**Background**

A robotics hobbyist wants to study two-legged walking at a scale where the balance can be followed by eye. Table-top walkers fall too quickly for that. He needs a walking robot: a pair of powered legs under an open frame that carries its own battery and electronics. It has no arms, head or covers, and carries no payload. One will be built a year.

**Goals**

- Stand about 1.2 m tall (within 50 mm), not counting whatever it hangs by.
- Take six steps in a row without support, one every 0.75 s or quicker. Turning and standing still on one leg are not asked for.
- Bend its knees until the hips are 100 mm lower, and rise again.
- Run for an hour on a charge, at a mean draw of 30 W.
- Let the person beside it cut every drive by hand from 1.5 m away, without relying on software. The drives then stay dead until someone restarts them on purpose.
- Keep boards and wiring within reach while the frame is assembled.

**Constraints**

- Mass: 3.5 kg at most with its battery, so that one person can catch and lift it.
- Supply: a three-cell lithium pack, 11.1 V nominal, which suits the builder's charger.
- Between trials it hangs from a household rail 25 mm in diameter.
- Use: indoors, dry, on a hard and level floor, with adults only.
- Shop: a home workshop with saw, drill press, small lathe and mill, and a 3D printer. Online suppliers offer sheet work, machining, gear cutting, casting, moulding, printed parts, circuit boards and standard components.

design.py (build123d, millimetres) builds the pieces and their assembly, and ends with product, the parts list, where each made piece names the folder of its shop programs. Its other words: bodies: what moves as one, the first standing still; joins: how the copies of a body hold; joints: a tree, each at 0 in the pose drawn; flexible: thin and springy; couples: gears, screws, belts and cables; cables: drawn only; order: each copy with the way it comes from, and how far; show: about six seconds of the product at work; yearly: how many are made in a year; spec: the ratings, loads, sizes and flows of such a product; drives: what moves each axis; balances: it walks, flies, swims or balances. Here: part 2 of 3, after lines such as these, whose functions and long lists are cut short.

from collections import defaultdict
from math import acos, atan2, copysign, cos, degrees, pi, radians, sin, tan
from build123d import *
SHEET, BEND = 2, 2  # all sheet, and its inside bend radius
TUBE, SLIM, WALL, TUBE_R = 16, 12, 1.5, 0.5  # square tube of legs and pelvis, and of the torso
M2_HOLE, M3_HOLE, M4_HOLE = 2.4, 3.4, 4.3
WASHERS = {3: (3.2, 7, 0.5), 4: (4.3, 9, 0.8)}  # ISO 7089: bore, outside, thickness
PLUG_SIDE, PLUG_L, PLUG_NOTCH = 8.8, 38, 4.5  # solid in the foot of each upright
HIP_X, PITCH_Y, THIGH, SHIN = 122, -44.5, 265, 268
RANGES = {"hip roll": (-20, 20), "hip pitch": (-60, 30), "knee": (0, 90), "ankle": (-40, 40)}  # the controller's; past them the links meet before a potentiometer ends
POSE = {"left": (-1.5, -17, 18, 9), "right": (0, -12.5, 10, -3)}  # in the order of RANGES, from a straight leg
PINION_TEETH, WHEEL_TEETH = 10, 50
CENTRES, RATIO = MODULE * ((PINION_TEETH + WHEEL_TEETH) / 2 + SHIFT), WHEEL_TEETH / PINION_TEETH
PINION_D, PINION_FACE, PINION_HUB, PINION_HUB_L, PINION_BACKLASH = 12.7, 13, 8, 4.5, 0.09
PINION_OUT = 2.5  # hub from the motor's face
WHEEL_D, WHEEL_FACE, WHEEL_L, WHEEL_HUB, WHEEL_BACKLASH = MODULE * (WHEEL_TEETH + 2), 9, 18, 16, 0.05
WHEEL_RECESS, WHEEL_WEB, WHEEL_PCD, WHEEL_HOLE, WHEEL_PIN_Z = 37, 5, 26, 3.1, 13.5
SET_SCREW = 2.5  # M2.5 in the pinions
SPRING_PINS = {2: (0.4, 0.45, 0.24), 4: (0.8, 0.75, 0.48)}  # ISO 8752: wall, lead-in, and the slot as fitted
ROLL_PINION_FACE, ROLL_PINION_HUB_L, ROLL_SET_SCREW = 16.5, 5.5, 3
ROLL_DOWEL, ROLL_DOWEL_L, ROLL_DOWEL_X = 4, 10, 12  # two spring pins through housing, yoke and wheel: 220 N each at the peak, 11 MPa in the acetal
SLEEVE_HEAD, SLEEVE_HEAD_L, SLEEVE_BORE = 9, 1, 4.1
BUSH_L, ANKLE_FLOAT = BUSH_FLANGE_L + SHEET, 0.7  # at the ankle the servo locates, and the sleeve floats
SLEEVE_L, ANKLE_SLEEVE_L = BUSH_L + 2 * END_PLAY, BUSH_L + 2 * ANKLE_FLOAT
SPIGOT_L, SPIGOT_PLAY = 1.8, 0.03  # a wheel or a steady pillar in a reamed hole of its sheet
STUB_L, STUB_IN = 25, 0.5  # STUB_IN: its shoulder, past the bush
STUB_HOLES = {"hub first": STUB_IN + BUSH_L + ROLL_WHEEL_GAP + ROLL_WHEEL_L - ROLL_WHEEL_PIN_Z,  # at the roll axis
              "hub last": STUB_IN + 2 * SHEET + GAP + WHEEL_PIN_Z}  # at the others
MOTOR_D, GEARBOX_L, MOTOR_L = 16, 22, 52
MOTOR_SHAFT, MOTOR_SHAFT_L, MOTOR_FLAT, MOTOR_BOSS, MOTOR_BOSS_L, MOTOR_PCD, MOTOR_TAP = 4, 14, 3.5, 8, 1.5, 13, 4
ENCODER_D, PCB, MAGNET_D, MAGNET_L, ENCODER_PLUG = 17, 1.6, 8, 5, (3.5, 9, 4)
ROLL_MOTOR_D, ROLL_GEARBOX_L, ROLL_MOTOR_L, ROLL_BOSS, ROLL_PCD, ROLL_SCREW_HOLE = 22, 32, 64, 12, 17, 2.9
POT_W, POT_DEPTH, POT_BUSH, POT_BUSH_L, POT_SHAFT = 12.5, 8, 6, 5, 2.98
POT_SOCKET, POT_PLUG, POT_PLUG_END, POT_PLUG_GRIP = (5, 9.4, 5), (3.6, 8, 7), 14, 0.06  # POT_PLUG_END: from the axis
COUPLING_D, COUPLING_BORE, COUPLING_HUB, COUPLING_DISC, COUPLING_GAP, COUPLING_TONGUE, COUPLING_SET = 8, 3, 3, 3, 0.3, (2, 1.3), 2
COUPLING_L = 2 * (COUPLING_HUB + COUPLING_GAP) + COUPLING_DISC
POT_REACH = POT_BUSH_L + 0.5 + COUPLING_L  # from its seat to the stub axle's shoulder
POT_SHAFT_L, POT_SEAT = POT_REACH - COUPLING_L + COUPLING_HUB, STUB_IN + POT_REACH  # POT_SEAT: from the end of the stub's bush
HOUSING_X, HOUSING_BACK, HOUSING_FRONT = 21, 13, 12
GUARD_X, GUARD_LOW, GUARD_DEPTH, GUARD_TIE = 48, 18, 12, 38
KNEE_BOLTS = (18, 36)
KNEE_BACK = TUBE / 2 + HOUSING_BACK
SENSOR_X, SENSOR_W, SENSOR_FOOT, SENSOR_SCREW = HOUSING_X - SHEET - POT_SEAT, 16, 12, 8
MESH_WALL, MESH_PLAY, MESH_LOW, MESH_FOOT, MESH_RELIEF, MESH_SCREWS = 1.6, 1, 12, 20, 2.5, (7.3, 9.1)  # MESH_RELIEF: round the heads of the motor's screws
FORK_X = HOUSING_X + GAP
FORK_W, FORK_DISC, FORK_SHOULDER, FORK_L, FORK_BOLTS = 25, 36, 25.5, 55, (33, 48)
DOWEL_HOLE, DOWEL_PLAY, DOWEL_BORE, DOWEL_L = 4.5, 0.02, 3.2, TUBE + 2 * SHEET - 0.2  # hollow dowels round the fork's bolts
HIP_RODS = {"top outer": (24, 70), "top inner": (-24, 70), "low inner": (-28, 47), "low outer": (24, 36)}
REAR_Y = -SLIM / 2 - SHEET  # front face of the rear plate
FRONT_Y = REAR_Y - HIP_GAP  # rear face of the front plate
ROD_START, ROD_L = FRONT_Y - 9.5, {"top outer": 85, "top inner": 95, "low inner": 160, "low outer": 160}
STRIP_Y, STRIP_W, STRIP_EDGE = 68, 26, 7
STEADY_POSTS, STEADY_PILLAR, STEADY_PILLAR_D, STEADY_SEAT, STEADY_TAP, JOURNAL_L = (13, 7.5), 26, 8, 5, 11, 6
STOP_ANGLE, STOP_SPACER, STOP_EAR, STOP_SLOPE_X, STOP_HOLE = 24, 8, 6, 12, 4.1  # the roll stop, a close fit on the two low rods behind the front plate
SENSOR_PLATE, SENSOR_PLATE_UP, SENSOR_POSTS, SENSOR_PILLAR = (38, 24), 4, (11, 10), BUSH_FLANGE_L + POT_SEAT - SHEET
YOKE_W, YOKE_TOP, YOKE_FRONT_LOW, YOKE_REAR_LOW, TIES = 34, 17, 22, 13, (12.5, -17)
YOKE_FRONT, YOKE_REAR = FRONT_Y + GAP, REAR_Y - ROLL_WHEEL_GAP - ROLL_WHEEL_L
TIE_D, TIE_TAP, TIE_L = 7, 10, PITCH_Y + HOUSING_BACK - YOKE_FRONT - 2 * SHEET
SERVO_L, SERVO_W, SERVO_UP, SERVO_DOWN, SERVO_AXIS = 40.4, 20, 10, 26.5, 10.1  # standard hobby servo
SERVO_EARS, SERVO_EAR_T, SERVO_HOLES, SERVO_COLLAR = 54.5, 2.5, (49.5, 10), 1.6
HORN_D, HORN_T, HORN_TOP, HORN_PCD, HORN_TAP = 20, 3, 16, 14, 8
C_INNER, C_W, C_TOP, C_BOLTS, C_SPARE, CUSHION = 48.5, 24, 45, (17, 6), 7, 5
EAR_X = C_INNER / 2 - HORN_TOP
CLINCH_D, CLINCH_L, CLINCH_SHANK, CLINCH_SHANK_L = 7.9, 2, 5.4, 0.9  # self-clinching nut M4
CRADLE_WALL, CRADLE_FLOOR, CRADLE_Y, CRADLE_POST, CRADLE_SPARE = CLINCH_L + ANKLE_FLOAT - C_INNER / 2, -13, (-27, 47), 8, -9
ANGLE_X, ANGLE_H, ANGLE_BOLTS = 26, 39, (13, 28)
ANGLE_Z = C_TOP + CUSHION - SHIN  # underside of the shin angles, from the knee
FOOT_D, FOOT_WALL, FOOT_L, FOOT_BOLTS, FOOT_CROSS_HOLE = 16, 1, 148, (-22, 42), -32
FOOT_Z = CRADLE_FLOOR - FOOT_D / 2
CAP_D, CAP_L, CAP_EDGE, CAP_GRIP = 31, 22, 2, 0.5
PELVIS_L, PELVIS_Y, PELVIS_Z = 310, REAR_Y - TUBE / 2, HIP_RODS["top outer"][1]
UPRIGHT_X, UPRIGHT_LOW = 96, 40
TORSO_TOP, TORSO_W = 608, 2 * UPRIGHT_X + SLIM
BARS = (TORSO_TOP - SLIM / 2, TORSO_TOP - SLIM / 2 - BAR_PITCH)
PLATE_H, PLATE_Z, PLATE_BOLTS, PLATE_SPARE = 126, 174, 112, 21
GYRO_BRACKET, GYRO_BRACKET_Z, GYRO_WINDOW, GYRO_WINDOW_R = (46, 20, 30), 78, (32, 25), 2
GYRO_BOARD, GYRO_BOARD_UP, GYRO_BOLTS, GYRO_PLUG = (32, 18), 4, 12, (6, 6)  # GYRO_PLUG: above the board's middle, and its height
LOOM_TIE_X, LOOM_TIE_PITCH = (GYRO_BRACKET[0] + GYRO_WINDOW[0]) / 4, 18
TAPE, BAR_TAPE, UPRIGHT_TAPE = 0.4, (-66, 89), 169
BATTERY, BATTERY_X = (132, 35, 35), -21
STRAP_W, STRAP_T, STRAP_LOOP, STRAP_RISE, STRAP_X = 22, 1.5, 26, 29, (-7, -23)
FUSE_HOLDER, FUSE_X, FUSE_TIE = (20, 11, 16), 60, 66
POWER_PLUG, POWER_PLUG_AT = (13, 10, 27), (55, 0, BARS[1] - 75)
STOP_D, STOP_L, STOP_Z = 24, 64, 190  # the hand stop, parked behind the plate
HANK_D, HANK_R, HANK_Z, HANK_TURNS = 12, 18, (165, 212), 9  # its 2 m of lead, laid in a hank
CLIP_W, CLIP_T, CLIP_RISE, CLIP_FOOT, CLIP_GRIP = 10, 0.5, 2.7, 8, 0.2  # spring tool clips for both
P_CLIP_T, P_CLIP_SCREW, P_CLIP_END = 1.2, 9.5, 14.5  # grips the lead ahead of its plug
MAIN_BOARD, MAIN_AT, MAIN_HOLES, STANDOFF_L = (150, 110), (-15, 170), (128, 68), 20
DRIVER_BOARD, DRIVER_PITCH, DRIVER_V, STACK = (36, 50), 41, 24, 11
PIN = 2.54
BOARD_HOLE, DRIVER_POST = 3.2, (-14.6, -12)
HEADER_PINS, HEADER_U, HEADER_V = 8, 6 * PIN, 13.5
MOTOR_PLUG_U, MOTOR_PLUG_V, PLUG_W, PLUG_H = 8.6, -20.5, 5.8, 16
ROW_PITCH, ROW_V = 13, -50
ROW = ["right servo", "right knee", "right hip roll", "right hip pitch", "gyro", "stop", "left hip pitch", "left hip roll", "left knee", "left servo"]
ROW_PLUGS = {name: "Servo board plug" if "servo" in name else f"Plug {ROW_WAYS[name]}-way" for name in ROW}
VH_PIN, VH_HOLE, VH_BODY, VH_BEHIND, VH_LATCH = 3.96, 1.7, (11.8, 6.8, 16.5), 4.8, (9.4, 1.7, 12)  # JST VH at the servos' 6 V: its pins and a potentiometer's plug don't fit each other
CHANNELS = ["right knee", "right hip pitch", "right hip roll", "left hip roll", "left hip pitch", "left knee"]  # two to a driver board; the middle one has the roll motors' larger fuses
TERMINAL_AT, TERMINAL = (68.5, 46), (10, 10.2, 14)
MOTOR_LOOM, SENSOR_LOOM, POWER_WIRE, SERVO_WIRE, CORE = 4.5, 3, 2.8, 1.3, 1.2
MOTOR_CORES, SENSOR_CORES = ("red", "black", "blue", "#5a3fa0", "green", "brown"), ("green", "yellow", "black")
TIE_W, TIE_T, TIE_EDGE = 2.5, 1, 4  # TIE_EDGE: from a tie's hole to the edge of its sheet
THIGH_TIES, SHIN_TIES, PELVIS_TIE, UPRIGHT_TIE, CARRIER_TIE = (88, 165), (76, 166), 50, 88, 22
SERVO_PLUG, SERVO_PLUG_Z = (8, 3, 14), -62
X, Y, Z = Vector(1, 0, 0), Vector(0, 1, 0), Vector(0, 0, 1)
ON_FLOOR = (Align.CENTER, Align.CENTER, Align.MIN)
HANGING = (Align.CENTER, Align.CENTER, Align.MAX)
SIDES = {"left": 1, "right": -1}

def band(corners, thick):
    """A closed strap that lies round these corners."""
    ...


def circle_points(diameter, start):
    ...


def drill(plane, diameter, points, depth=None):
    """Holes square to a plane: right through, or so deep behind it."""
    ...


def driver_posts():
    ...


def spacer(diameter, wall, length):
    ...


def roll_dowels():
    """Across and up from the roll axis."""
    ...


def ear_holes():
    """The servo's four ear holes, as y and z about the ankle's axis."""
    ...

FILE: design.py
def make_servo_board_plug():
    """A latching plug in its header, with its pins along x; the latch faces the board's edge, at -y."""
    toward_edge = (Align.CENTER, Align.MAX, Align.MIN)
    with BuildPart() as plug:
        with Locations((0, VH_BEHIND, 0)):
            Box(*VH_BODY, align=toward_edge)
        with Locations((0, VH_BEHIND - VH_BODY[1], 0)):
            Box(*VH_LATCH, align=toward_edge)
        with Locations((0, 0.4, VH_BODY[2])), GridLocations(VH_PIN, 0, 3, 1):
            Box(3, 3.8, 1.5, align=HANGING, mode=Mode.SUBTRACT)
    return plug.part


def make_gyro_module():
    with BuildPart() as module:
        with BuildSketch():
            RectangleRounded(*GYRO_BOARD, 1)
            with Locations((0, -GYRO_BOARD_UP)), GridLocations(2 * GYRO_BOLTS, 0, 2, 1):
                Circle(BOARD_HOLE / 2, mode=Mode.SUBTRACT)
        extrude(amount=PCB)
        with Locations((0, -3, PCB)):
            Box(4, 4, 1, align=ON_FLOOR)
        with Locations((0, GYRO_PLUG[0], PCB)):
            Box(4 * PIN, 5, GYRO_PLUG[1], align=ON_FLOOR)
    return module.part


def make_stop_case():
    with BuildPart() as case:
        Cylinder(STOP_D / 2, STOP_L, align=ON_FLOOR)
        fillet(case.edges().filter_by(GeomType.CIRCLE), 3)
    return case.part


def make_tool_clip(held):
    """Its foot lies on y = 0; its jaws close round this diameter, which stands along z."""
    r, middle = (held - CLIP_GRIP) / 2, CLIP_RISE + held / 2
    with BuildPart() as clip:
        with BuildSketch():
            for grow, mode in ((CLIP_T, Mode.ADD), (0, Mode.SUBTRACT)):
                with Locations((0, middle)):
                    Circle(r + grow, mode=mode)
                with Locations((0, CLIP_T - grow)):
                    Rectangle(CLIP_FOOT + 2 * grow, middle, align=(Align.CENTER, Align.MIN), mode=mode)
            with Locations((0, middle + 0.6 * r)):
                Rectangle(2 * held, held, align=(Align.CENTER, Align.MIN), mode=Mode.SUBTRACT)
        extrude(amount=CLIP_W / 2, both=True)
        drill(Plane.XZ, M3_HOLE, [(0, 0)])
    return clip.part


def make_p_clip():
    """Its legs lie on y = 0 with the screw on the y axis; the lead runs along z."""
    r = SENSOR_LOOM / 2
    with BuildPart() as clip:
        with BuildSketch():
            with Locations((P_CLIP_SCREW, 0)):
                Rectangle(P_CLIP_END, 2 * P_CLIP_T, align=(Align.MAX, Align.MIN))
            with Locations((P_CLIP_SCREW, r + P_CLIP_T + 0.05)):
                Circle(r + P_CLIP_T)
                Circle(r, mode=Mode.SUBTRACT)
        extrude(amount=CLIP_W / 2, both=True)
        drill(Plane.XZ, M3_HOLE, [(0, 0)])
    return clip.part


def make_stop_button():
    with BuildPart() as button:
        Cylinder(8, 8, align=ON_FLOOR)
        fillet(button.edges().sort_by(Axis.Z)[-1], 3)
    return button.part


def make_tape(length):
    with BuildPart() as tape:
        with BuildSketch():
            RectangleRounded(SLIM + 2 * TAPE, SLIM + 2 * TAPE, TUBE_R + TAPE)
            RectangleRounded(SLIM, SLIM, TUBE_R, mode=Mode.SUBTRACT)
        extrude(amount=length)
    return tape.part


def make_upright_tape():
    """Down from the top of the upright, open where the bars and their screws lie on it."""
    with BuildPart() as tape:
        with Locations((0, 0, TORSO_TOP - UPRIGHT_TAPE)):
            add(make_tape(UPRIGHT_TAPE))
        with Locations(*[(0, SLIM - TUBE_R, z) for z in BARS]):
            Box(2 * SLIM, SLIM, SLIM + 1, mode=Mode.SUBTRACT)
        drill(Plane.XZ, SLIM / 2, [(0, z) for z in BARS])
    return tape.part


def make_hanging_strap():
    """Round the top bar, and up in a loop for the rail that the robot hangs from."""
    half, r = SLIM / 2 + TAPE, STRAP_LOOP / 2
    with BuildPart() as strap:
        with BuildSketch() as section:
            for grow, mode in ((STRAP_T, Mode.ADD), (0, Mode.SUBTRACT)):
                with BuildLine():
                    Polyline((-r - grow, STRAP_RISE), (-half - grow, half), (-half - grow, -half - grow), (half + grow, -half - grow), (half + grow, half), (r + grow, STRAP_RISE))
                    ThreePointArc((r + grow, STRAP_RISE), (0, STRAP_RISE + r + grow), (-r - grow, STRAP_RISE))
                make_face(mode=mode)
        extrude(section.sketch, amount=STRAP_W / 2, both=True)
    return strap.part


def make_battery_strap():
    half, side, low = SLIM / 2 + TAPE, BATTERY[1] / 2, SLIM / 2 + TAPE + BATTERY[2]
    right = [(side - 1.7, -low), (side, 1.7 - low), (side, -half - 1), (half, half)]
    with BuildPart() as strap:
        extrude(band(right + [(-x, y) for x, y in reversed(right)], STRAP_T), amount=STRAP_W / 2, both=True)
    return strap.part


def make_cable_tie(side, loom):
    """Round a square tube and the looms that lie on its +y face."""
    half = side / 2
    right = [(half, -half), (half, half), (half - 0.5, half + loom - 1), (2, half + loom)]
    with BuildPart() as tie:
        extrude(band(right + [(-x, y) for x, y in reversed(right)], TIE_T), amount=TIE_W / 2, both=True)
        with Locations((half + 2.2, half - 2, 0)):
            Box(3.6, 5, 4.5)
    return tie.part


def make_loom_tie():
    """Round the gyro bracket's front wall beside its window, whose inner face is y = 0, and round two looms."""
    half, reach = (GYRO_BRACKET[0] - GYRO_WINDOW[0]) / 4, WALL + MOTOR_LOOM + 0.5
    right = [(half + 1, -reach), (half + 1, -WALL - 2), (half, -WALL), (half, 0)]
    with BuildPart() as tie:
        extrude(band(right + [(-x, y) for x, y in reversed(right)], TIE_T), amount=TIE_W / 2, both=True)
        with Locations((0, -reach - 2.2, 0)):
            Box(5, 3.6, 4.5)
    return tie.part


def make_carrier_tie():
    """Round a pitch motor's can and the two looms that lie on its +y side."""
    r = MOTOR_D / 2
    right = [(r * cos(radians(20)), r * sin(radians(20))), (4.5, r + MOTOR_LOOM + 0.3)]
    with BuildPart() as tie:
        with BuildSketch() as loop:
            Circle(r)
            Polygon(*right, *[(-x, y) for x, y in reversed(right)], align=None)
            inside = loop.sketch
            offset(amount=TIE_T)
            add(inside, mode=Mode.SUBTRACT)
        extrude(amount=TIE_W / 2, both=True)
        with Locations((0, right[1][1] + 2.2, 0)):
            Box(5, 3.6, 4.5)
    return tie.part


def make_edge_tie(width, reach):
    """Through a hole and round the edge, x = 0, of a sheet, and round the looms on its face, y = 0."""
    grip = TIE_EDGE - 1.1
    left, right = (grip - width) / 2, (grip + width) / 2
    with BuildPart() as tie:
        extrude(band([(0, -SHEET), (grip, -SHEET), (right, 2), (right, reach), (left, reach), (left, 2)], TIE_T), amount=TIE_W / 2, both=True)
        with Locations((grip / 2, reach + 2.2, 0)):
            Box(5, 3.6, 4.5)
    return tie.part


def make_fuse_tie():
    """Round the lower bar, the fuse holder on it and the minus lead in front of it."""
    half, side = SLIM / 2 + TAPE, FUSE_HOLDER[1] / 2
    top, lead = half + FUSE_HOLDER[2], half + POWER_WIRE + 0.3
    with BuildPart() as tie:
        extrude(band([(half, -half), (half, half), (side, top), (-side, top), (-lead, 1), (-lead, -1), (-half, -half)], TIE_T), amount=TIE_W / 2, both=True)
        with Locations((half + 2.2, 0, 0)):
            Box(3.6, 5, 4.5)
    return tie.part


# ---- Screws and nuts, to their standards
HEADS = {("ISO7380", 3): (5.7, 1.65, 2), ("ISO7380", 4): (7.6, 2.2, 2.5), ("ISO7045", 3): (5.6, 2.4, 0),
         ("ISO4762", 2): (3.8, 2, 1.5), ("ISO4762", 2.5): (4.5, 2.5, 2), ("ISO4762", 3): (5.5, 3, 2.5)}  # across, high, key
NUTS = {3: (5.5, 2.4, 4), 4: (7, 3.2, 5)}  # across flats, hexagon's height, height with the nylon ring


def make_screw(standard, d, length):
    across, high, key = HEADS[standard, d]
    with BuildPart() as screw:
        with BuildSketch(Plane.XZ):
            with BuildLine():
                rim = {"ISO7380": 0.15, "ISO4762": 0.9, "ISO7045": 0.45}[standard] * high
                crown = {"ISO7380": 0.24, "ISO4762": 0.45, "ISO7045": 0.28}[standard] * across
                Polyline((crown, high), (0, high), (0, -length), (0.38 * d, -length), (d / 2, 0.12 * d - length), (d / 2, 0), (across / 2, 0), (across / 2, rim))
                RadiusArc((across / 2, rim), (crown, high), -0.6 * across)
            make_face()
        revolve(axis=Axis.Z)
        with BuildSketch(Plane.XY.offset(high)):
            if key:
                RegularPolygon(key / 2, 6, major_radius=False)
            else:
                Rectangle(d, 0.7)
                Rectangle(0.7, d)
        extrude(amount=-0.6 * high, mode=Mode.SUBTRACT)
    return screw.part


def make_rod(d, length, key=0):
    """A threaded rod, or with a key's size a set screw."""
    with BuildPart() as rod:
        Cylinder(d / 2, length, align=HANGING)
        chamfer(rod.edges().sort_by(Axis.Z)[0], 0.12 * d)
        if key:
            with BuildSketch():
                RegularPolygon(key / 2, 6, major_radius=False)
            extrude(amount=-0.39 * length, mode=Mode.SUBTRACT)
    return rod.part


def make_lock_nut(d):
    flats, high, total = NUTS[d]
    with BuildPart() as nut:
        with BuildSketch():
            RegularPolygon(flats / 2, 6, major_radius=False)
        extrude(amount=high)
        Cylinder(0.47 * flats, total, align=ON_FLOOR)
        chamfer(nut.edges().sort_by(Axis.Z)[-1], 0.12 * d)
        drill(Plane.XY, d, [(0, 0)])
    return nut.part


def make_washer(d):
    bore, outside, thick = WASHERS[d]
    return spacer(outside, (outside - bore) / 2, thick)


def make_spring_pin(d, length):
    """As it sits in its hole, with its slot toward -y."""
    wall, lead, slot = SPRING_PINS[d]
    with BuildPart() as pin:
        Cylinder(d / 2, length, align=HANGING)
        chamfer(pin.edges().filter_by(GeomType.CIRCLE), lead, wall / 2)
        drill(Plane.XY, d - 2 * wall, [(0, 0)])
        with Locations((0, -d / 2, 0)):
            Box(slot, d, length, align=HANGING, mode=Mode.SUBTRACT)
    return pin.part


def make_clinch_nut():
    with BuildPart() as nut:
        Cylinder(CLINCH_D / 2, CLINCH_L, align=ON_FLOOR)
        Cylinder(CLINCH_SHANK / 2, CLINCH_SHANK_L, align=HANGING)
        drill(Plane.XY, 4, [(0, 0)])
    return nut.part


def make_pillar(length):
    with BuildPart() as post:
        with BuildSketch():
            RegularPolygon(NUTS[3][0] / 2, 6, major_radius=False)
            Circle(1.5, mode=Mode.SUBTRACT)
        extrude(amount=length)
    return post.part


# ================================================================ Where each copy stands, what it moves with, and how it goes in
places, bodies = defaultdict(list), defaultdict(list, torso=[])
order, joins, joints, couples, drives, cables = [], [], [], [], [], []
links = {}


class Link:
    """A frame on a body, and the list of steps that pieces put on it go into."""

    def __init__(self, body, frame, steps=order):
        self.body, self.frame, self.steps = body, frame, steps

    def moved(self, shift=Pos(), body=None, steps=None):
        return Link(body or self.body, self.frame * shift, self.steps if steps is None else steps)

    def point(self, at):
        return (self.frame * Pos(Vector(at))).position

    def way(self, direction):
        return self.point(direction) - self.point((0, 0, 0))

    def copy(self, piece, at=(0, 0, 0), up=Z, side=None):
        side = (Y if abs(up.X) > 0.9 else X) if side is None else side
        places[piece].append(self.frame * Location(Plane(Vector(at), side, up)))
        bodies[self.body].append(name := f"{piece}-{len(places[piece])}")
        return name

    def step(self, names, source, travel):
        self.steps.append({"put": names, "from": self.way(source), "travel": travel} if self.steps else {"put": names})

    def steer(self, names, *moves):
        """A way in of several moves, given from the place outward."""
        self.steps.append({"put": names, "path": [self.way(move) for move in moves]})

    def put(self, piece, at=(0, 0, 0), up=Z, side=None, source=None, travel=30):
        self.step([name := self.copy(piece, at, up, side)], up if source is None else source, travel)
        return name

    def put_all(self, piece, spots, up, travel=30, side=None, source=None):
        self.step(names := [self.copy(piece, at, up, side) for at in spots], up if source is None else source, travel)
        return names

    def screws(self, piece, heads, up, opening=None):
        length = int(piece.rpartition("x")[2])
        self.steer([self.copy(piece, at, up) for at in heads], up * (length + 0.5), *([] if opening is None else [opening * 40]))
        return length

    def bolt(self, piece, heads, up, grip, washer=False):
        """M3 screws with their heads at these points, and a lock nut on each beyond the grip."""
        length = self.screws(piece, heads, up)
        if washer:
            self.put_all("Washer M3", [Vector(at) - up * grip for at in heads], -up, length - grip + 0.5)
            grip += WASHERS[3][2]
        self.put_all("Lock nut M3", [Vector(at) - up * grip for at in heads], -up, length - grip + 0.5)

    def on_washers(self, seats, up):
        """M3 x 10 screws, each on a washer that lies at one of these points."""
        self.put_all("Washer M3", seats, up, 11)
        self.put_all("Button screw, thread lock M3x10", [at + up * WASHERS[3][2] for at in seats], up, 11)

    def sleeves(self, side, mouths, outward):
        """Crush sleeves, in through one wall of a tube of this size and up to the other."""
        self.put_all(f"{'Short' if side == SLIM else 'Long'} crush sleeve", mouths, -outward, side, source=outward)

    def wrap(self, piece, at, up, side, *held, how="tie"):
        self.steps.append({"put": [name := self.copy(piece, at, up, side)], "in_place": "wound" if how == "glue" else "tied"})
        joins.extend([name, other, how] for other in held)
        return name

    def bench(self, name):
        """The same link, built aside as a group."""
        order.append({"group": name, "steps": (steps := [])})
        return self.moved(steps=steps)

    def bush(self, seat, at, up):
        joins.append([self.put("Flanged bush", at, up, travel=SHEET + 1), seat, "press"])


def turned(direction, axis, angle):
    return direction.rotate(Axis((0, 0, 0), axis), angle)


def coupling_screw(driven, at, mark, axis):
    driven.put("Set screw, thread lock M2x2.5", at + mark * (POT_SHAFT / 2 + 2.5), mark, axis, travel=4)


def potentiometer(fixed, driven, seat, axis, socket, mark):
    """Through its panel from behind, with its nut, and the coupling on its shaft."""
    rotor, end, across = driven.moved(steps=fixed.steps), seat + axis * (POT_REACH - COUPLING_L), axis.cross(mark)
    fixed.step([body := fixed.copy("Potentiometer body", seat, axis, socket), rotor.copy("Potentiometer shaft", seat, axis, socket)], -axis, POT_SHAFT_L + 0.5)
    fixed.put("Potentiometer nut", seat + axis * SHEET, axis, socket, travel=POT_SHAFT_L)
    rotor.step([rotor.copy("Coupling hub", end, axis, across), rotor.copy("Coupling disc", end + axis * (COUPLING_HUB + COUPLING_GAP), axis, across),
                rotor.copy("Coupling hub", end + axis * COUPLING_L, -axis, mark)], axis, 10)
    coupling_screw(rotor, end + axis * (COUPLING_HUB / 2), across, axis)
    return body


def sensor_plug(fixed, body, seat, axis, socket):
    joins.append([fixed.put("Sensor plug", seat - axis * (POT_DEPTH / 2) + socket * (POT_PLUG_END - POT_PLUG[2]), socket, axis, travel=20), body, "press"])


def gear_motor(fixed, joint, face, axis, plug, wheel_mark, path=None):
    """A motor with its face screws and its pinion, turned so that the teeth mesh with the wheel's."""
    rotor, roll, kind = fixed.moved(body=f"{joint} pinion"), "roll" in joint, joint.split()[-1]
    along, upward = fixed.way(axis), fixed.way(Z)
    wheel_turn = degrees(atan2(upward.cross(wheel_mark).dot(along), upward.dot(wheel_mark)))
    marks = [turned(Z, axis, (k + 0.5) * 360 / PINION_TEETH - RATIO * wheel_turn) for k in range(PINION_TEETH)]
    mark = max(marks, key=Z.dot)  # the set screw is uppermost
    named = lambda piece: piece if kind == "pitch" else f"{kind.title()} {piece.lower()}"
    rear = face - axis * (roll * (ROLL_MOTOR_L - MOTOR_L))
    unit = [fixed.copy(named(piece), at, axis, plug) for piece, at in (("Gear motor", face), ("Motor encoder", rear), ("Encoder magnet", rear))] + [rotor.copy(named("Motor shaft"), face, axis, mark)]
    fixed.steer(unit, *path or [-axis * (MOTOR_SHAFT_L + 1)])
    screw, spots = ("M2.5x5", circle_points(ROLL_PCD, 45)) if roll else ("M2x5", [(k * MOTOR_PCD / 2, 0) for k in (-1, 1)])
    fixed.put_all(f"Motor screw, thread lock {screw}", [face + axis * SHEET + Z.cross(axis) * u + Z * v for u, v in spots], axis, 6)
    pinion = rotor.put("Roll pinion" if roll else "Pinion", face + axis * PINION_OUT, axis, mark, travel=MOTOR_SHAFT_L)
    joins.append([pinion, unit[-1], "glue"])  # retaining compound
    hub, size = (ROLL_PINION_HUB_L, ROLL_SET_SCREW) if roll else (PINION_HUB_L, SET_SCREW)
    rotor.put(f"Set screw, thread lock M{size}x{size}", face + axis * (PINION_OUT + hub / 2) + mark * (MOTOR_FLAT - MOTOR_SHAFT / 2 + size), mark, axis, travel=4)
    # The gearhead's figures through 5:1 at 90%; the driver's current limit sets the peak, down to a pack of 9 V.
    # The roll motor bears that limit for good, so there the acetal teeth set the rating: 37 MPa at their roots
    rated, peak, speed = {"roll": (4.5, 5.3, 95), "pitch": (0.9, 1.9, 270), "knee": (1.5, 3.2, 158)}[kind]
    drives.append({"joint": joint, "by": [unit[0], unit[-1]], "rated": rated, "peak": peak, "speed": speed})
    return unit[0], pinion


def hinge(leg, axis_name, fixed, driven, axis):
    drawn = dict(zip(RANGES, POSE[leg]))[axis_name]
    joints.append({"name": f"{leg} {axis_name}", "type": "hinge", "on": fixed.body, "moves": driven, "at": fixed.point((0, 0, 0)), "axis": fixed.way(axis),
                   "range": [limit - drawn for limit in RANGES[axis_name]]})


def geared_joint(leg, axis_name, fixed, driven, axis, wheel, pinion):
    hinge(leg, axis_name, fixed, driven, axis)
    rotor = f"{leg} {axis_name} pinion"
    joints.append({"name": rotor, "type": "hinge", "on": fixed.body, "moves": rotor, "at": fixed.point(Z * CENTRES), "axis": fixed.way(axis)})
    couples.append({"follows": rotor, "drive": f"{leg} {axis_name}", "ratio": -RATIO, "between": [pinion, wheel]})


def stub_axle(driven, wheel, shoulder, axis, mark, hole, source):
    """Through wheel and bush, and pinned to the wheel's hub; the pin's slot lies in the line of the torque."""
    axle = driven.put("Stub axle", shoulder, axis, mark, source, STUB_L + COUPLING_HUB + 2)
    pin = driven.put("Cross pin", shoulder + axis * STUB_HOLES[hole] + mark * (WHEEL_HUB / 2), mark, axis, travel=WHEEL_HUB + 1)
    joins.extend([pin, other, "press"] for other in (axle, wheel))


def lock_on_potentiometer(driven, shoulder, axis, mark):
    """With the potentiometer at mid travel and the joint at mid range."""
    coupling_screw(driven, shoulder - axis * (COUPLING_HUB / 2), mark, axis)


def pivot_sleeve(outer, face, inward):
    """Into its bush, with its head where the outer link's inner face will be."""
    outer.put("Pivot sleeve", face + inward * (SLEEVE_HEAD_L + SLEEVE_L), -inward, travel=SLEEVE_L + 1)


def pivot_screw(outer, face, inward, opening):
    """Clamps the sleeve to the outer link; washer and nut come in by the opening."""
    end, washer = face + inward * (SLEEVE_HEAD_L + SLEEVE_L), WASHERS[4][2]
    outer.put("Pivot screw M4x16", face - inward * SHEET, -inward, travel=17)
    outer.steer([outer.copy("Washer M4", end, inward)], inward * 8.6, opening * 40)
    outer.steer([outer.copy("Lock nut M4", end + inward * washer, inward)], inward * 7.8, opening * 40)


def front_pivot_screw(hip, opening):
    """The same turned round, with its nut in front of the hip plate."""
    end, washer = Y * (FRONT_Y + SLEEVE_HEAD_L + SLEEVE_L), WASHERS[4][2]
    hip.steer([hip.copy("Washer M4", end, Y)], Y * 5, opening * 40)
    hip.screws("Pivot screw M4x16", [end + Y * washer], Y, opening)
    hip.put("Lock nut M4", Y * (FRONT_Y - SHEET), -Y, travel=10)


def fork(link, side, gear, tube, mark):
    """Gear cheek with its wheel, tube and idler cheek."""
    out = X * gear
    link.put("Gear cheek", side=out)
    wheel = link.put("Gear wheel", out * (FORK_X + SHEET), out, mark)
    link.bolt("Button screw M3x16", [(gear * FORK_X, y, z) for y, z in circle_points(WHEEL_PCD, 0)], -out, SHEET + WHEEL_WEB, washer=True)
    name = link.put(tube, source=-out)
    link.put("Idler cheek", side=-out, source=-out)
    link.put_all("Fork dowel", [(gear * DOWEL_L / 2, 0, -z) for z in FORK_BOLTS], -out, DOWEL_L + 1)
    link.bolt("Pan screw M3x30", [(side * (TUBE / 2 + SHEET), 0, -z) for z in FORK_BOLTS], X * side, TUBE + 2 * SHEET)
    return wheel, name


def hang(box, driven, wheel, joint, gear, web, mark):
    """Brings a fork over its housing, with the bush passing between the wheel's screws, lifts it into mesh, pins it on both sides, and adds the potentiometer."""
    out, opening, head = X * gear, Y * -web, X * (gear * (HOUSING_X - SHEET - STUB_IN))
    pivot_sleeve(box.moved(body=driven.body), -out * FORK_X, out)
    driven.steer([f"@{driven.body}"], -Z * 2.5, opening * 2.5, (opening - Z) * 45)
    stub_axle(driven, wheel, head, out, mark, "hub last", out)
    sensor = box.bench(f"{joint} sensor")
    sensor.put("Sensor bracket", up=Z * (gear * web), side=out)
    body = potentiometer(sensor, driven, out * SENSOR_X, out, opening, mark)
    box.steer([f"@{joint} sensor"], -out * (COUPLING_HUB + 0.3), opening * 45 - Z * 5)
    box.bolt("Button screw M3x10", [(-gear * SENSOR_SCREW, web * (HOUSING_BACK - 2 * SHEET), 0)], opening, 2 * SHEET)
    pivot_screw(driven, -out * FORK_X, out, opening - Z / 2)
    lock_on_potentiometer(driven, head, out, mark)
    sensor_plug(box, body, out * SENSOR_X, out, opening)
    seat = out * HOUSING_X + Z * CENTRES
    box.put("Gear guard", seat, out, Y * gear)
    heads = [seat + out * SHEET + Y * (k * MESH_SCREWS[0]) + Z * MESH_SCREWS[1] for k in (-1, 1)]
    box.steer([box.copy("Motor screw, thread lock M2x5", at, out) for at in heads], out * 25, opening * 40)  # past the end of the hood


def sensor_posts():
    return [Vector(k * SENSOR_POSTS[0], 0, SENSOR_POSTS[1]) for k in (-1, 1)]

def build_hip_frame(name, s):
    hip = torso.moved(Pos(s * HIP_X, 0, 0))
    rods = {rod: Vector(s * x, 0, z) for rod, (x, z) in HIP_RODS.items()}
    face, plate_up, plate_side = (lambda y: Y * (y + SHEET * (s > 0))), Y * -s, X * s
    steady_y, steady_posts = REAR_Y - STEADY_PILLAR, [Vector(k * STEADY_POSTS[0], 0, CENTRES + STEADY_POSTS[1]) for k in (-1, 1)]
    steady = hip.bench(f"{name} steady")
    steady.bush(steady.put("Pinion steady", Y * steady_y + Z * CENTRES, -Y), Y * steady_y + Z * CENTRES, Y)
    aside = hip.bench(f"{name} roll drive")
    aside.bush(aside.put("Rear hip plate", face(REAR_Y), plate_up, plate_side), Y * (REAR_Y + SHEET), Y)
    _, pinion = gear_motor(aside, f"{name} hip roll", Y * (REAR_Y + SHEET) + Z * CENTRES, -Y, -Z, hip.moved(Rot(0, POSE[name][0], 0)).way(-Z))
    aside.put_all("Steady pillar", [at + Y * (REAR_Y + SPIGOT_L) for at in steady_posts], -Y)
    aside.on_washers([at + Y * (REAR_Y + SHEET) for at in steady_posts], Y)
    aside.put("Roll guard", Y * REAR_Y + Z * CENTRES, -Y)
    aside.step([f"@{name} steady"], -Y, 20)
    aside.on_washers([at + Y * (steady_y - SHEET) for at in steady_posts], -Y)
    aside.put_all("Sensor pillar", [at + Y * (REAR_Y + SHEET) for at in sensor_posts()], Y)
    aside.put_all("Button screw, thread lock M3x6", [at + Y * REAR_Y for at in sensor_posts()], -Y, 8)
    if s > 0:
        order.append({"put": [torso.copy("Pelvis tube", (0, PELVIS_Y, PELVIS_Z))]})
    hip.step([f"@{name} roll drive"], -Z, 90)
    upright = torso.put(f"{name.title()} upright", X * (s * UPRIGHT_X), source=Y)
    joins.append([torso.put("Upright plug", X * (s * UPRIGHT_X), Z, X * s, -Z, PLUG_L + 1), upright, "glue"])
    for rod, at in rods.items():
        hip.put(f"Hip rod M4x{ROD_L[rod]}", at + Y * (ROD_START + ROD_L[rod] * (s < 0)), Y * -s, source=-Y, travel=ROD_L[rod])
        if "inner" in rod:
            hip.put("Washer M4", at + Y * (SLIM / 2), Y, travel=90)
        hip.put("Lock nut M4", at + Y * (SLIM / 2 + WASHERS[4][2] if "inner" in rod else -SLIM / 2), Y, travel=90)
    hip.put_all("Short hip spacer", [at + Y * (REAR_Y - TUBE) for rod, at in rods.items() if "top" in rod], -Y, 70)
    hip.put_all("Long hip spacer", [at + Y * REAR_Y for rod, at in rods.items() if "low" in rod], -Y, 80)
    hip.put("Roll stop", face(FRONT_Y + STOP_SPACER), plate_up, plate_side, -Y)
    hip.put_all("Stop spacer", [at + Y * (FRONT_Y + STOP_SPACER) for rod, at in rods.items() if "low" in rod], -Y)
    hip.put("Front hip plate", face(FRONT_Y - SHEET), plate_up, plate_side, -Y)
    hip.put_all("Lock nut M4", [at + Y * (FRONT_Y - SHEET) for at in rods.values()], -Y, 10)
    return hip, rods, pinion, upright


def build_leg(name, s, hip, rods, roll_pinion):
    roll_angle, pitch_angle, knee_angle, ankle_angle = POSE[name]
    carrier = hip.moved(Rot(0, roll_angle, 0), f"{name} hip carrier")
    pitch = carrier.moved(Pos(0, PITCH_Y, -CENTRES))
    thigh = pitch.moved(Rot(pitch_angle, 0, 0), f"{name} thigh")
    knee = thigh.moved(Pos(0, KNEE_BACK, -THIGH))
    shin = knee.moved(Rot(knee_angle, 0, 0), f"{name} shin")
    ankle = shin.moved(Pos(0, 0, -SHIN))
    foot = ankle.moved(Rot(ankle_angle, 0, 0), f"{name} foot")
    links[name] = hip, carrier, pitch, thigh, knee, shin, foot
    out, hip_mark, knee_mark = X * s, (-Y - Z).normalized(), (Y - Z).normalized()  # the cross pins and the couplings' screws face the housings' open sides

    # Hip carrier
    box = pitch.bench(carrier.body)
    yoke = carrier.moved(steps=box.steps)
    seat = box.put(f"{name.title()} hip housing")
    for k in (-1, 1):
        box.bush(seat, X * (k * HOUSING_X), X * k)
    yoke.bush(channel := yoke.put("Roll yoke", travel=50), Y * YOKE_FRONT, -Y)
    ties = [Vector(k * TIES[0], YOKE_REAR - SHEET, TIES[1]) for k in (-1, 1)]
    yoke.put_all("Yoke spacer", [at - Y * SHEET for at in ties], -Y, 45, source=-Z)
    yoke.put_all("Button screw, thread lock M3x10", ties, Y, 11)
    yoke.put_all("Button screw, thread lock M3x10", [at - Y * (TIE_L + 2 * SHEET) for at in ties], -Y, 11)
    dowels = yoke.put_all("Roll dowel", [(x, YOKE_REAR - 2 * SHEET + ROLL_DOWEL_L, z) for x, z in roll_dowels()], Y, ROLL_DOWEL_L)  # the sheets close them to size before the wheel goes on
    roll_wheel = yoke.put("Roll wheel", Y * YOKE_REAR, Y, -Z)
    yoke.bolt("Button screw M3x16", [(x, YOKE_REAR - 2 * SHEET, z) for x, z in circle_points(WHEEL_PCD, 45)], -Y, 2 * SHEET + WHEEL_WEB, washer=True)
    joins.extend([dowel, other, "press"] for dowel in dowels for other in (roll_wheel, channel, seat))
    pivot_sleeve(hip.moved(steps=box.steps), Y * FRONT_Y, Y)
    carrier.step([f"@{carrier.body}"], -Z, 60)
    front_pivot_screw(hip, -out)
    stub_end = Y * (REAR_Y + BUSH_L + STUB_IN)
    stub_axle(carrier, roll_wheel, stub_end, -Y, -Z, "hub first", Y)
    geared_joint(name, "hip roll", hip, carrier.body, Y, roll_wheel, roll_pinion)

    # Roll potentiometer and motor guard
    plate, seat_y = hip.bench(f"{name} hip roll sensor"), REAR_Y + BUSH_L + POT_SEAT
    plate.put("Roll sensor plate", Y * seat_y, -Y)
    body = potentiometer(plate, carrier, Y * seat_y, -Y, -out, -Z)
    hip.step([f"@{name} hip roll sensor"], Y, 70)
    hip.put_all("Button screw, thread lock M3x6", [at + Y * seat_y for at in sensor_posts()], Y, 8)
    lock_on_potentiometer(carrier, stub_end, -Y, -Z)
    sensor_plug(hip, body, Y * seat_y, -Y, -out)
    low = [rods["low inner"], rods["low outer"]]
    hip.put_all("Lock nut M4", [at + Y * STRIP_Y for at in low], -Y, 17, source=Y)
    along = (low[1] - low[0]).normalized()
    strip, across = hip.put("Guard strip", (low[0] + low[1]) / 2 + Y * (STRIP_Y + SHEET * (s > 0)), Y * -s, along, Y), along.cross(Y * s)
    hip.put_all("Lock nut M4", [at + Y * (STRIP_Y + SHEET) for at in low], Y, 10)
    motor_face = lambda gear: X * (gear * (HOUSING_X - SHEET)) + Z * CENTRES
    pitch_motor, pitch_pinion = gear_motor(pitch, f"{name} hip pitch", motor_face(s), out, Z, thigh.way(hip_mark), [-out * 70])

    # Thigh with the knee's drive
    upper = thigh.bench(thigh.body)
    pitch_wheel, thigh_tube = fork(upper, s, s, "Thigh tube", hip_mark)
    box = knee.moved(steps=upper.steps)
    seat = box.put(f"{name.title()} knee housing", source=Y)
    for k in (-1, 1):
        box.bush(seat, X * (k * HOUSING_X), X * k)
    box.sleeves(TUBE, [(0, -HOUSING_BACK - TUBE, z) for z in KNEE_BOLTS], -Y)
    box.bolt("Button screw M3x30", [(0, SHEET - HOUSING_BACK, z) for z in KNEE_BOLTS], Y, SHEET + TUBE)
    _, knee_pinion = gear_motor(box, f"{name} knee", motor_face(-s), -out, Z, shin.way(knee_mark), [out * (MOTOR_BOSS_L + 1.2), Z * 25, Y * 30])
    hang(pitch, thigh, pitch_wheel, f"{name} hip pitch", s, 1, hip_mark)
    geared_joint(name, "hip pitch", pitch, thigh.body, X, pitch_wheel, pitch_pinion)

    # Shin
    spots = [Vector(i * C_BOLTS[0], k * C_BOLTS[1], C_TOP) for i in (-1, 1) for k in (-1, 1)]
    fork_end = ankle.bench(f"{name} ankle fork")
    fork_end.bush(fork_end.put("Ankle bracket", side=out), out * (-C_INNER / 2 - SHEET), -out)
    fork_end.put_all("Ankle spacer", spots, Z)
    for k in (-1, 1):
        fork_end.put("Shin angle", Z * (C_TOP + CUSHION), Z, X * k)
    fork_end.bolt("Button screw M3x16", [at - Z * SHEET for at in spots], -Z, 2 * SHEET + CUSHION)
    lower = shin.bench(shin.body)
    knee_wheel, shin_tube = fork(lower, s, -s, "Shin tube", knee_mark)
    lower.step([f"@{name} ankle fork"], -Z, ANGLE_H + 5)
    lower.bolt("Pan screw M3x30", [(s * (TUBE / 2 + SHEET), 0, ANGLE_Z + z) for z in ANGLE_BOLTS], out, TUBE + 2 * SHEET)
    hang(knee, shin, knee_wheel, f"{name} knee", -s, -1, knee_mark)
    geared_joint(name, "knee", knee, shin.body, X, knee_wheel, knee_pinion)

    # Foot
    sole = foot.bench(foot.body)
    cradle = sole.put(f"{name.title()} servo cradle")
    joins.append([sole.put("Clinch nut M4", out * CRADLE_WALL, -out), cradle, "press"])
    tube = sole.put("Foot tube", Z * FOOT_Z, source=-Z)
    sole.sleeves(FOOT_D, heads := [(0, y, FOOT_Z - FOOT_D / 2) for y in FOOT_BOLTS], -Z)
    sole.bolt("Pan screw M3x25", heads, -Z, FOOT_D + SHEET)
    for k in (-1, 1):
        joins.append([sole.put("Foot cap", (0, k * FOOT_L / 2, FOOT_Z), Y * k), tube, "press"])
    servo = [sole.copy("Servo case", out * EAR_X, out, -Y), ankle.copy("Servo output", out * EAR_X, out, -Y)]
    sole.step(servo, Z, 30)
    sole.screws("Button screw M3x10", [(s * (EAR_X - SHEET), y, z) for y, z in ear_holes()], -out, opening=Z)
    ankle.step([f"@{foot.body}"], -Z, 40)
    foot.put("Ankle sleeve", out * (CRADLE_WALL - CLINCH_L), -out, travel=10)
    foot.put("Pivot screw, thread lock M4x10", out * (CRADLE_WALL - CLINCH_L - ANKLE_SLEEVE_L - SLEEVE_HEAD_L), -out, travel=12)
    ankle.put("Horn screw, thread lock M3x6", out * (C_INNER / 2), out, travel=10)
    ankle.put_all("Button screw, thread lock M3x5", [(s * (C_INNER / 2 + SHEET), y, z) for y, z in circle_points(HORN_PCD, 0)], out, 8)
    for k in (-1, 1):  # the servo floats in its ear holes until sleeve and horn have set it on the ankle's axis; its nuts come last
        foot.steer([foot.copy("Lock nut M3", (s * (EAR_X + SERVO_EAR_T), y, z), out) for y, z in ear_holes() if k * y > 0], out * 6, Y * (k * 30))
    hinge(name, "ankle", ankle, foot.body, X)
    drives.append({"joint": f"{name} ankle", "by": servo, "rated": 0.75, "peak": 2.2, "speed": 350})

    shin.put("Servo plug", (0, -(TUBE + SERVO_PLUG[1]) / 2, SERVO_PLUG_Z - SERVO_PLUG[2] / 2), source=-Y)
    hip.wrap("Strip tie", low[1] - across * (STRIP_W - STRIP_EDGE) + Y * (STRIP_Y + SHEET), across.cross(Y), across, strip)
    pitch.wrap("Carrier tie", -out * CARRIER_TIE + Z * CENTRES, X, Z, pitch_motor)
    knee.wrap("Knee tie", (s * GUARD_X, GUARD_DEPTH - HOUSING_BACK, GUARD_TIE), Z * s, -Y, seat)
    for z in THIGH_TIES:
        thigh.wrap("Thigh tie", Z * -z, Z, X, thigh_tube)
    for z in SHIN_TIES:
        shin.wrap("Shin tie", Z * -z, Z, -X, shin_tube)


def build_torso(uprights):
    back = SLIM / 2
    bars = torso.put_all("Top bar", [(0, SLIM, z) for z in BARS], Z, source=Y)
    torso.sleeves(SLIM, heads := [Vector(s * UPRIGHT_X, -back, z) for s in (-1, 1) for z in BARS], -Y)
    torso.sleeves(SLIM, [at + Y * (2 * SLIM) for at in heads], Y)
    torso.bolt("Pan screw M3x30", heads, -Y, 2 * SLIM)
    plate = torso.put("Electronics plate", (0, back + SHEET, PLATE_Z), -Y, source=Y)
    torso.sleeves(SLIM, heads := [(s * UPRIGHT_X, -back, PLATE_Z + k * PLATE_BOLTS / 2) for s in (-1, 1) for k in (-1, 1)], -Y)
    torso.bolt("Pan screw M3x20", heads, -Y, SLIM + SHEET)

    # Gyro
    front = PELVIS_Y - TUBE / 2
    bracket = torso.put("Gyro bracket", (0, front, GYRO_BRACKET_Z), source=-Y)
    torso.put_all("Gyro spacer", [(s * GYRO_BOLTS, front - WALL, PELVIS_Z) for s in (-1, 1)], -Y)
    torso.put("Gyro module", (0, front - WALL - CUSHION, PELVIS_Z + GYRO_BOARD_UP), -Y, source=X, travel=GYRO_BRACKET[0])
    torso.sleeves(TUBE, [(s * GYRO_BOLTS, front + TUBE, PELVIS_Z) for s in (-1, 1)], Y)
    torso.bolt("Pan screw M3x30", [(s * GYRO_BOLTS, front - WALL - CUSHION - PCB, PELVIS_Z) for s in (-1, 1)], -Y, PCB + CUSHION + WALL + TUBE)

    def solder(link, piece, at, *to):
        name = link.put(piece, at)
        joins.extend([name, other, "solder"] for other in to)
        return name

    aside = board.bench("boards")
    main = aside.put("Main board")
    for joint in ROW:
        solder(aside, ROW_PLUGS[joint], (row_plug(joint).X, ROW_V, PCB), main)
    solder(aside, "Battery terminal", (*TERMINAL_AT, PCB), main)
    aside.put_all("Driver pillar", [(*at, PCB) for at in driver_posts()], Z)
    aside.put_all("Button screw, thread lock M3x6", [(*at, 0) for at in driver_posts()], -Z, 8)
    for k in (-1, 0, 1):
        module = aside.moved(Pos(k * DRIVER_PITCH, DRIVER_V, PCB + STACK))
        headers = [solder(module, "Stacking header", (i * HEADER_U, HEADER_V, -STACK), main) for i in (-1, 1)]
        driver = solder(module, "Driver board" if k else "Roll driver board", (0, 0, 0), *headers)
        for i in (-1, 1):
            solder(module, "Plug 6-way", (i * MOTOR_PLUG_U, MOTOR_PLUG_V, PCB), driver)
        module.put("Button screw, thread lock M3x6", (*DRIVER_POST, PCB))
    holes = [Vector(i * MAIN_HOLES[0] / 2, k * MAIN_HOLES[1] / 2, 0) for i in (-1, 1) for k in (-1, 1)]
    board.put_all("Board pillar", [at - Z * STANDOFF_L for at in holes], Z)
    lead_grip, hank, spare, holder = pillar_seats()  # three of the pillars' screws also hold the hand stop's clips
    torso.put("Lead clip", lead_grip, Z, X, Y)
    torso.on_washers([lead_grip + Y * (2 * P_CLIP_T)], Y)
    clips = [torso.put(piece, at, Z, X, Y) for piece, at in (("Hank clip", hank), ("Stop clip", holder))]
    torso.put_all("Button screw, thread lock M3x10", [at + Y * CLIP_T for at in (hank, holder)], Y)
    torso.put("Button screw, thread lock M3x6", spare, Y)
    board.step(["@boards"], Z, 40)
    board.put_all("Button screw, thread lock M3x6", [at + Z * PCB for at in holes], Z, 8)

    # Hand stop, parked in its clip behind the plate
    stop = stop_foot()
    torso.step(unit := [torso.copy("Stop switch case", stop), torso.copy("Stop button", stop + Z * STOP_L)], Z, STOP_L)
    joins.append([unit[0], clips[1], "clamp"])

    # Tape, straps and supply
    tapes = [torso.wrap("Bar tape", (BAR_TAPE[0], SLIM, z), X, Y, bar, how="glue") for z, bar in zip(BARS, bars)]
    torso.wrap("Upright tape", X * UPRIGHT_X, Z, X, uprights["left"], how="glue")
    torso.wrap("Hanging strap", (STRAP_X[0], SLIM, BARS[0]), X, Y, tapes[0])
    pack = torso.put("Battery", (BATTERY_X, SLIM, BARS[1] - back - TAPE - BATTERY[2] / 2), source=-Y, travel=50)
    torso.wrap("Battery strap", (STRAP_X[1], SLIM, BARS[1]), X, Y, tapes[1], pack)
    holder = Vector(FUSE_X, SLIM, BARS[1] + back + TAPE)
    torso.step(unit := [torso.copy("Fuse holder", holder), torso.copy("Fuse", holder + Vector(-3, -FUSE_HOLDER[1] / 2, FUSE_HOLDER[2] - 4), -Y)], Y, 30)
    torso.wrap("Fuse tie", (FUSE_TIE, SLIM, BARS[1]), X, Y, tapes[1], unit[0])
    torso.put("Power plug", Vector(POWER_PLUG_AT) - Z * (POWER_PLUG[2] / 2), source=-Y)  # it hangs in its leads
    for name, s in SIDES.items():
        torso.wrap("Pelvis tie", (s * PELVIS_TIE, PELVIS_Y, PELVIS_Z), X, -Y, "Pelvis tube-1")
        torso.wrap("Upright tie" if s > 0 else "Green upright tie", (s * UPRIGHT_X, 0, UPRIGHT_TIE), Z * s, -Y, uprights[name])
        for k in (-1, 1):
            at = (s * LOOM_TIE_X, front - GYRO_BRACKET[1] + WALL, GYRO_BRACKET_Z + k * LOOM_TIE_PITCH / 2)
            torso.wrap("Loom tie", at, Z, X, bracket)


def pillar_seats():
    """Where the screws of the main board's pillars bear on the back of the plate: the right pair, then the left, each from below."""
    return [Vector(MAIN_AT[0] + i * MAIN_HOLES[0] / 2, SLIM / 2 + SHEET, MAIN_AT[1] + k * MAIN_HOLES[1] / 2) for i in (-1, 1) for k in (-1, 1)]


def stop_foot():
    seat = pillar_seats()[-1]
    return Vector(seat.X, seat.Y + CLIP_RISE + STOP_D / 2, STOP_Z - STOP_L / 2)


def row_plug(name):
    """The top of a plug along the main board's lower edge."""
    return Vector((ROW.index(name) - (len(ROW) - 1) / 2) * ROW_PITCH, ROW_V, PCB + (VH_BODY[2] if "servo" in name else PLUG_H))


def motor_plug(joint):
    """The top of a plug on a driver board, in the main board's frame."""
    module, half = divmod(CHANNELS.index(joint), 2)
    return Vector((module - 1) * DRIVER_PITCH + (2 * half - 1) * MOTOR_PLUG_U, DRIVER_V + MOTOR_PLUG_V, 2 * PCB + STACK + PLUG_H)


# ================================================================ Cables
def cable(d, finish, *legs):
    """Each leg is a link and the points on it."""
    run(d, finish, [(link.body, link.point(at)) for link, *points in legs for at in points])


def run(d, finish, points):
    through = []
    for k, (body, at) in enumerate(points):
        behind, ahead = points[max(k - 1, 0)][1], points[min(k + 1, len(points) - 1)][1]
        heading = sum(((b - a).normalized() for a, b in ((behind, at), (at, ahead)) if (b - a).length), Vector())
        through.append([body, at, heading.normalized()])
    cables.append({"d": d, "finish": finish, "through": through})


def twisted(d, finishes, lay, *legs):
    """Wires laid round one path."""
    points = [(link.body, link.point(at)) for link, *spots in legs for at in spots]
    path = Edge.make_spline([at for _, at in points])
    count, radius = round(4 * path.length / lay), 0.52 * d / sin(pi / len(finishes))
    across, spine = path.tangent_at(0).cross(Vector(1, 0.3, 0.2)), []
    for k in range(count + 1):
        at, along = path.position_at(k / count), path.tangent_at(k / count)
        across = (across - along * across.dot(along)).normalized()
        spine.append((min(points, key=lambda p: (p[1] - at).length)[0], at, along, across))
    for n, finish in enumerate(finishes):
        run(d, finish, [(body, at + turned(across, along, 90 * k + 360 * n / len(finishes)) * radius) for k, (body, at, along, across) in enumerate(spine)])


def cores(colours, across, link, *points):
    """A loom's bare cores: they leave its sleeve at the first point and spread side by side to their plug."""
    for k, colour in enumerate(colours):
        aside = across * (k - (len(colours) - 1) / 2)
        cable(CORE, f"{colour} plastic", (link, *[Vector(at) + aside * (1.4 if n else 0.5) for n, at in enumerate(points)]))


def from_plug(top, bend):
    """Straight out of a plug, then over to the side given."""
    return board, top, top + Z * 4, top + Z * 16 + Vector(bend)


def wire_leg(name, s):
    hip, carrier, pitch, thigh, knee, shin, foot = links[name]
    side = lambda link, *points: (link, *[(s * x, y, z) for x, y, z in points])
    encoder, socket = MOTOR_L + PCB + ENCODER_PLUG[2] / 2 - HOUSING_X + SHEET, SENSOR_X - POT_DEPTH / 2
    loom_y, under = PELVIS_Y - TUBE / 2 - GYRO_BRACKET[1] - MOTOR_LOOM / 2 - 0.4, PELVIS_Z - TUBE / 2 - MOTOR_LOOM / 2 - 0.1
    black = "black rubber"

    # Hip pitch: a hanging loop from the gyro bracket to the tie on the carrier, which takes the roll's pull off both plugs
    x, sleeve_end = LOOM_TIE_X - 2, 7 - CARRIER_TIE
    lies = lambda y, z: [(-CARRIER_TIE - 18, y - 1.2, z), (-CARRIER_TIE - 3, y, z), (sleeve_end, y, z)]
    cable(MOTOR_LOOM, black, from_plug(motor_plug(f"{name} hip pitch"), (0, -12, 0)), side(torso, (14, -58, 128), (x, loom_y, 96), (x, loom_y, 86), (x, loom_y, 64), (19, -49, 20), (31, -52, -6), (54, -56, -6)),
          side(pitch, *(motor_lie := lies(-10.2, CENTRES + 1.8))))
    cable(SENSOR_LOOM, black, from_plug(row_plug(f"{name} hip pitch"), (s * 3, -11, 0)), side(torso, (x + 4, loom_y, 92), (x + 4, loom_y, 84), (x + 4, loom_y, 64), (24, -55, 20), (34, -58, -9), (55, -57, -11)),
          side(pitch, *(sensor_lie := lies(-9.4, CENTRES - 2.2))))
    cores(MOTOR_CORES, Y, *side(pitch, motor_lie[-1], (-9.5, -12, CENTRES + 5.5), (-11, -7, CENTRES + 11), (-22, -1, CENTRES + 12), (4 - encoder, 0, CENTRES + 14), (-encoder, 0, CENTRES + 10), (-encoder, 0, CENTRES + 8)))
    cores(SENSOR_CORES, X, *side(pitch, sensor_lie[-1], (-8, -12, CENTRES - 5), (-4, -16, 15), (socket - 1, -20, 5), (socket, -POT_PLUG_END - 2, 0), (socket, -POT_PLUG_END, 0)))

    # Hip roll: over the pitch motor's loom, and under the pelvis to the back
    roll_encoder, roll_socket = REAR_Y + SHEET + ROLL_MOTOR_L + PCB + ENCODER_PLUG[2] / 2, REAR_Y + BUSH_L + POT_SEAT + POT_DEPTH / 2
    cable(MOTOR_LOOM, black, from_plug(motor_plug(f"{name} hip roll"), (0, -12, 0)), side(torso, (24, -70, 142), (35, -62, 116), (32, -50, 88), (32.5, -31, under), (PELVIS_TIE - 3, PELVIS_Y - 2, under), (PELVIS_TIE + 4, PELVIS_Y - 2, under), (74, -8, 52), (82, 25, 30)),
          side(hip, (-32, 42, 4), (-16, roll_encoder - 1.5, -3), (-2, roll_encoder, 9), (0, roll_encoder, CENTRES - 8)))
    cable(SENSOR_LOOM, black, from_plug(row_plug(f"{name} hip roll"), (0, -11, 0)), side(torso, (31, -42, 88), (28, -29, 59), (35, -17, under - 2), (PELVIS_TIE - 3, PELVIS_Y + 2.5, under + 0.7), (PELVIS_TIE + 4, PELVIS_Y + 2.5, under + 0.7)),
          side(torso, (70, -5, 48), (76, 10, 16)), side(hip, (-31, roll_socket, 1), (-POT_PLUG_END - 5, roll_socket, 0), (-POT_PLUG_END, roll_socket, 0)))

    # Knee and ankle: three looms side by side, down the upright, over the guard strip to its tie, and in a slack arc to the thigh
    def trunk(k):
        lie = MOTOR_LOOM / 2 if k == 0 else SENSOR_LOOM / 2
        w, x = 3.9 * k, UPRIGHT_X + SLIM / 2 + lie + 0.1
        tied = STRIP_Y + SHEET + SENSOR_LOOM + MOTOR_LOOM / 2 + 0.35 + w
        return (side(torso, (x + 3, w - 3, 128), (x, w, UPRIGHT_TIE + 4), (x, w, UPRIGHT_TIE - 3), (105.5, 6 + w * 0.7, 68 + w * 0.7), (106, 26, 61 + w), (106, 56, 61 + w), (108, 74 + w * 0.7, 55 + w * 0.7), (114, 80 + w, 38),
                     (126, tied + 1, 24), (138.5, tied, 19.6), (146.3, tied, 18), (166, 76 + w, 12), (184, 71 + w, -3), (188 - w / 2, 61 + w, -27), (166 - w * 0.7, 35 + w * 0.7, -64), (140 - w, -6, -84)),
                side(thigh, (4 - w, 18, -66), *[(-w, TUBE / 2 + lie + 0.1, -z) for z in (THIGH_TIES[0] - 4, THIGH_TIES[0] + 4, THIGH_TIES[1] - 4, THIGH_TIES[1] + 4)]))

    cable(MOTOR_LOOM, black, from_plug(motor_plug(f"{name} knee"), (s * 12, 4, 0)), side(torso, (88, -48, 172), (108, -20, 152)), *trunk(0),
          side(knee, motor_end := (1, -9, 80)))
    cores(MOTOR_CORES, Y, *side(knee, motor_end, (7, -3, 68), (23, 2, 58), (encoder - 1, 0, 47), (encoder, 0, CENTRES + 8)))
    cable(SENSOR_LOOM, black, from_plug(row_plug(f"{name} knee"), (s * 4, 10, 0)), side(torso, (76, -44, 152), (101, -16, 150)), *trunk(1),
          side(knee, sensor_end := (-4.5, -10, 82)))
    cores(SENSOR_CORES, X, *side(knee, sensor_end, (-9, -2, 67), (-9, 13, 46), (-3, 19, 20), (-socket, 20, 5), (-socket, POT_PLUG_END + 2, 0), (-socket, POT_PLUG_END, 0)))
    plug_y, plug_top = -(TUBE + SERVO_PLUG[1]) / 2, SERVO_PLUG_Z + SERVO_PLUG[2] / 2
    guard_x, guard_y = GUARD_X + SENSOR_LOOM / 2 + 0.15, GUARD_DEPTH - HOUSING_BACK - 1.5
    cable(SENSOR_LOOM, black, from_plug(row_plug(f"{name} servo"), (s * 4, 9, 0)), side(torso, (86, -44, 146), (107, -22, 144)), *trunk(-1),
          side(knee, (10, -10, 84), (32, -7, 70), (47, -3, 55), (guard_x, guard_y, GUARD_TIE + 4), (guard_x, guard_y, GUARD_LOW), (46, -6, -12)),
          side(shin, (32, -14, -34), (14, -19, -35), (2, -13, -43), (0, plug_y, plug_top + 4), (0, plug_y, plug_top)))
    twisted(SERVO_WIRE, ("red plastic", "yellow plastic", "black plastic"), 22,
            side(shin, (0, plug_y, plug_top - SERVO_PLUG[2]), (0, plug_y, -SHIN_TIES[0]), (0, plug_y, -120), (0, plug_y, -SHIN_TIES[1]), (2, -11, -195), (11, -16, -220), (17, -18, -243)),
            side(foot, (8, -19, 15), (-6, -21, 8), (-13, -18, 1), (EAR_X + 4 - SERVO_DOWN, -SERVO_AXIS - 1.5, 0)))


def wire_torso():
    plug, holder_z, pack_z = Vector(POWER_PLUG_AT), BARS[1] + SLIM / 2 + TAPE + FUSE_HOLDER[2] / 2, BARS[1] - SLIM / 2 - BATTERY[2] / 2
    pack_end, half = BATTERY_X + BATTERY[0] / 2, POWER_PLUG[2] / 2
    for k, finish in ((-1, "red plastic"), (1, "black plastic")):  # the pack's own leads, to the plug
        cable(POWER_WIRE, finish, (torso, (pack_end, 16 + 3 * k, pack_z), (pack_end + 8, 16 + 3 * k, pack_z - 3), (pack_end + 14, 17 + 3 * k, pack_z - 18), plug + Vector(3 * k, 23, -half - 4), plug + Vector(3 * k, 11, -half - 15),
                                   plug + Vector(3 * k, 0, -half - 4), plug + Vector(3 * k, 0, -half)))
    terminal = lambda k: board.point((TERMINAL_AT[0] + TERMINAL[0] / 2, TERMINAL_AT[1] + k * PIN, PCB + 4)) - torso.point((0, 0, 0))
    splice = Vector(111, -4, BARS[1] - 40)
    cable(POWER_WIRE, "yellow plastic", (torso, plug + Vector(-3, 0, half), plug + Vector(-3, 0, half + 5), (51, 1, pack_z), (49, 0, BARS[1] - 8), (39, -3, BARS[1]), (30, 1, BARS[1] + 8), (33, 10, holder_z), (44, SLIM, holder_z), (FUSE_X - FUSE_HOLDER[0] / 2, SLIM, holder_z)))
    fused = [(FUSE_X + FUSE_HOLDER[0] / 2, SLIM, holder_z), (FUSE_X + 17, SLIM - 3, holder_z), (84, -2, holder_z - 3), (94, -11, BARS[1] + 1), (107, -9, BARS[1] - 20)]
    minus = [plug + Vector(3, 0, half), plug + Vector(3, 0, half + 5), (53, 2, pack_z + 8), (57, 3.7, BARS[1] - 3), (FUSE_TIE, 4, BARS[1]), (80, -3, BARS[1] + 1), (94, -12, BARS[1] - 6), (104, -11, BARS[1] - 22)]
    twisted(POWER_WIRE, ("red plastic", "black plastic"), 70, (torso, splice, (115, -4, 460), (111, -4, 380), (112, -5, 310), (104, -13, 256), (84, -19, 228), (terminal(-1) + terminal(1)) / 2 + Vector(14, 0, 1)))
    for lead, start, k in zip(cables[-2:], (fused, minus), (-1, 1)):
        middle = [(body, at) for body, at, _ in lead["through"][:-1]]
        cables.remove(lead)
        run(POWER_WIRE, lead["finish"], [(torso.body, torso.point(at)) for at in start] + middle + [(torso.body, torso.point(terminal(k) + X * x)) for x in (5, 0)])
    gyro_y, gyro_z = PELVIS_Y - TUBE / 2 - WALL - CUSHION - PCB - GYRO_PLUG[1], PELVIS_Z + GYRO_BOARD_UP + GYRO_PLUG[0]
    cable(SENSOR_LOOM, "black rubber", from_plug(row_plug("gyro"), (2, -9, 0)), (torso, (-8, -58, 98), (-1, -53, gyro_z + 3), (0, gyro_y - 4, gyro_z), (0, gyro_y, gyro_z)))

    # The stop's lead: under the plate, through its P-clip, round the hank, and up into the switch
    grip, clip = pillar_seats()[:2]
    grip, foot = grip + Vector(P_CLIP_SCREW, SENSOR_LOOM / 2 + P_CLIP_T + 0.05, 0), stop_foot()
    centre, hank = Vector(clip.X + HANK_R, clip.Y + CLIP_RISE + HANK_D / 2, 0), []
    lap = [(HANK_Z[1], angle) for angle in range(180, -1, -45)] + [(HANK_Z[0], angle) for angle in range(0, -181, -45)]
    for k, (z, angle) in enumerate((lap * HANK_TURNS)[:-3]):
        outward, lay = turned(X, -Y, angle), radians(360 * k / (len(lap) * HANK_TURNS))
        hank.append(centre + Z * z + outward * HANK_R + (outward * sin(lay) - Y * cos(lay)) * ((HANK_D - SENSOR_LOOM - CLIP_GRIP) / 2))
    cable(SENSOR_LOOM, "grey plastic", from_plug(row_plug("stop"), (0, -9, -5)),
          (torso, (-14, -32, 100), (-32, -6, 100), (grip.X + 12, grip.Y, 104), grip - Z * 16, grip - Z * 6, grip + Z * 6, (clip.X + 1, hank[0].Y, HANK_Z[0]), *hank,
           (-36, foot.Y, 138), (0, foot.Y, 128), (foot.X - 12, foot.Y, 132), foot - Z * 10, foot))


def drop(roll, pitch, knee, ankle):
    """From a roll axis down to the lower cap of its foot."""
    roll, thigh, shin, foot = map(radians, (roll, pitch, pitch + knee, pitch + knee + ankle))
    to_ankle = CENTRES + THIGH * cos(thigh) - KNEE_BACK * sin(thigh) + SHIN * cos(shin)
    return (to_ankle - FOOT_Z * cos(foot) + (FOOT_L / 2 - CAP_EDGE) * abs(sin(foot))) * cos(roll) + (CAP_D / 2 - CAP_EDGE) * cos(foot) + CAP_EDGE


torso = Link("torso", Pos(0, 0, max(drop(*angles) for angles in POSE.values())))
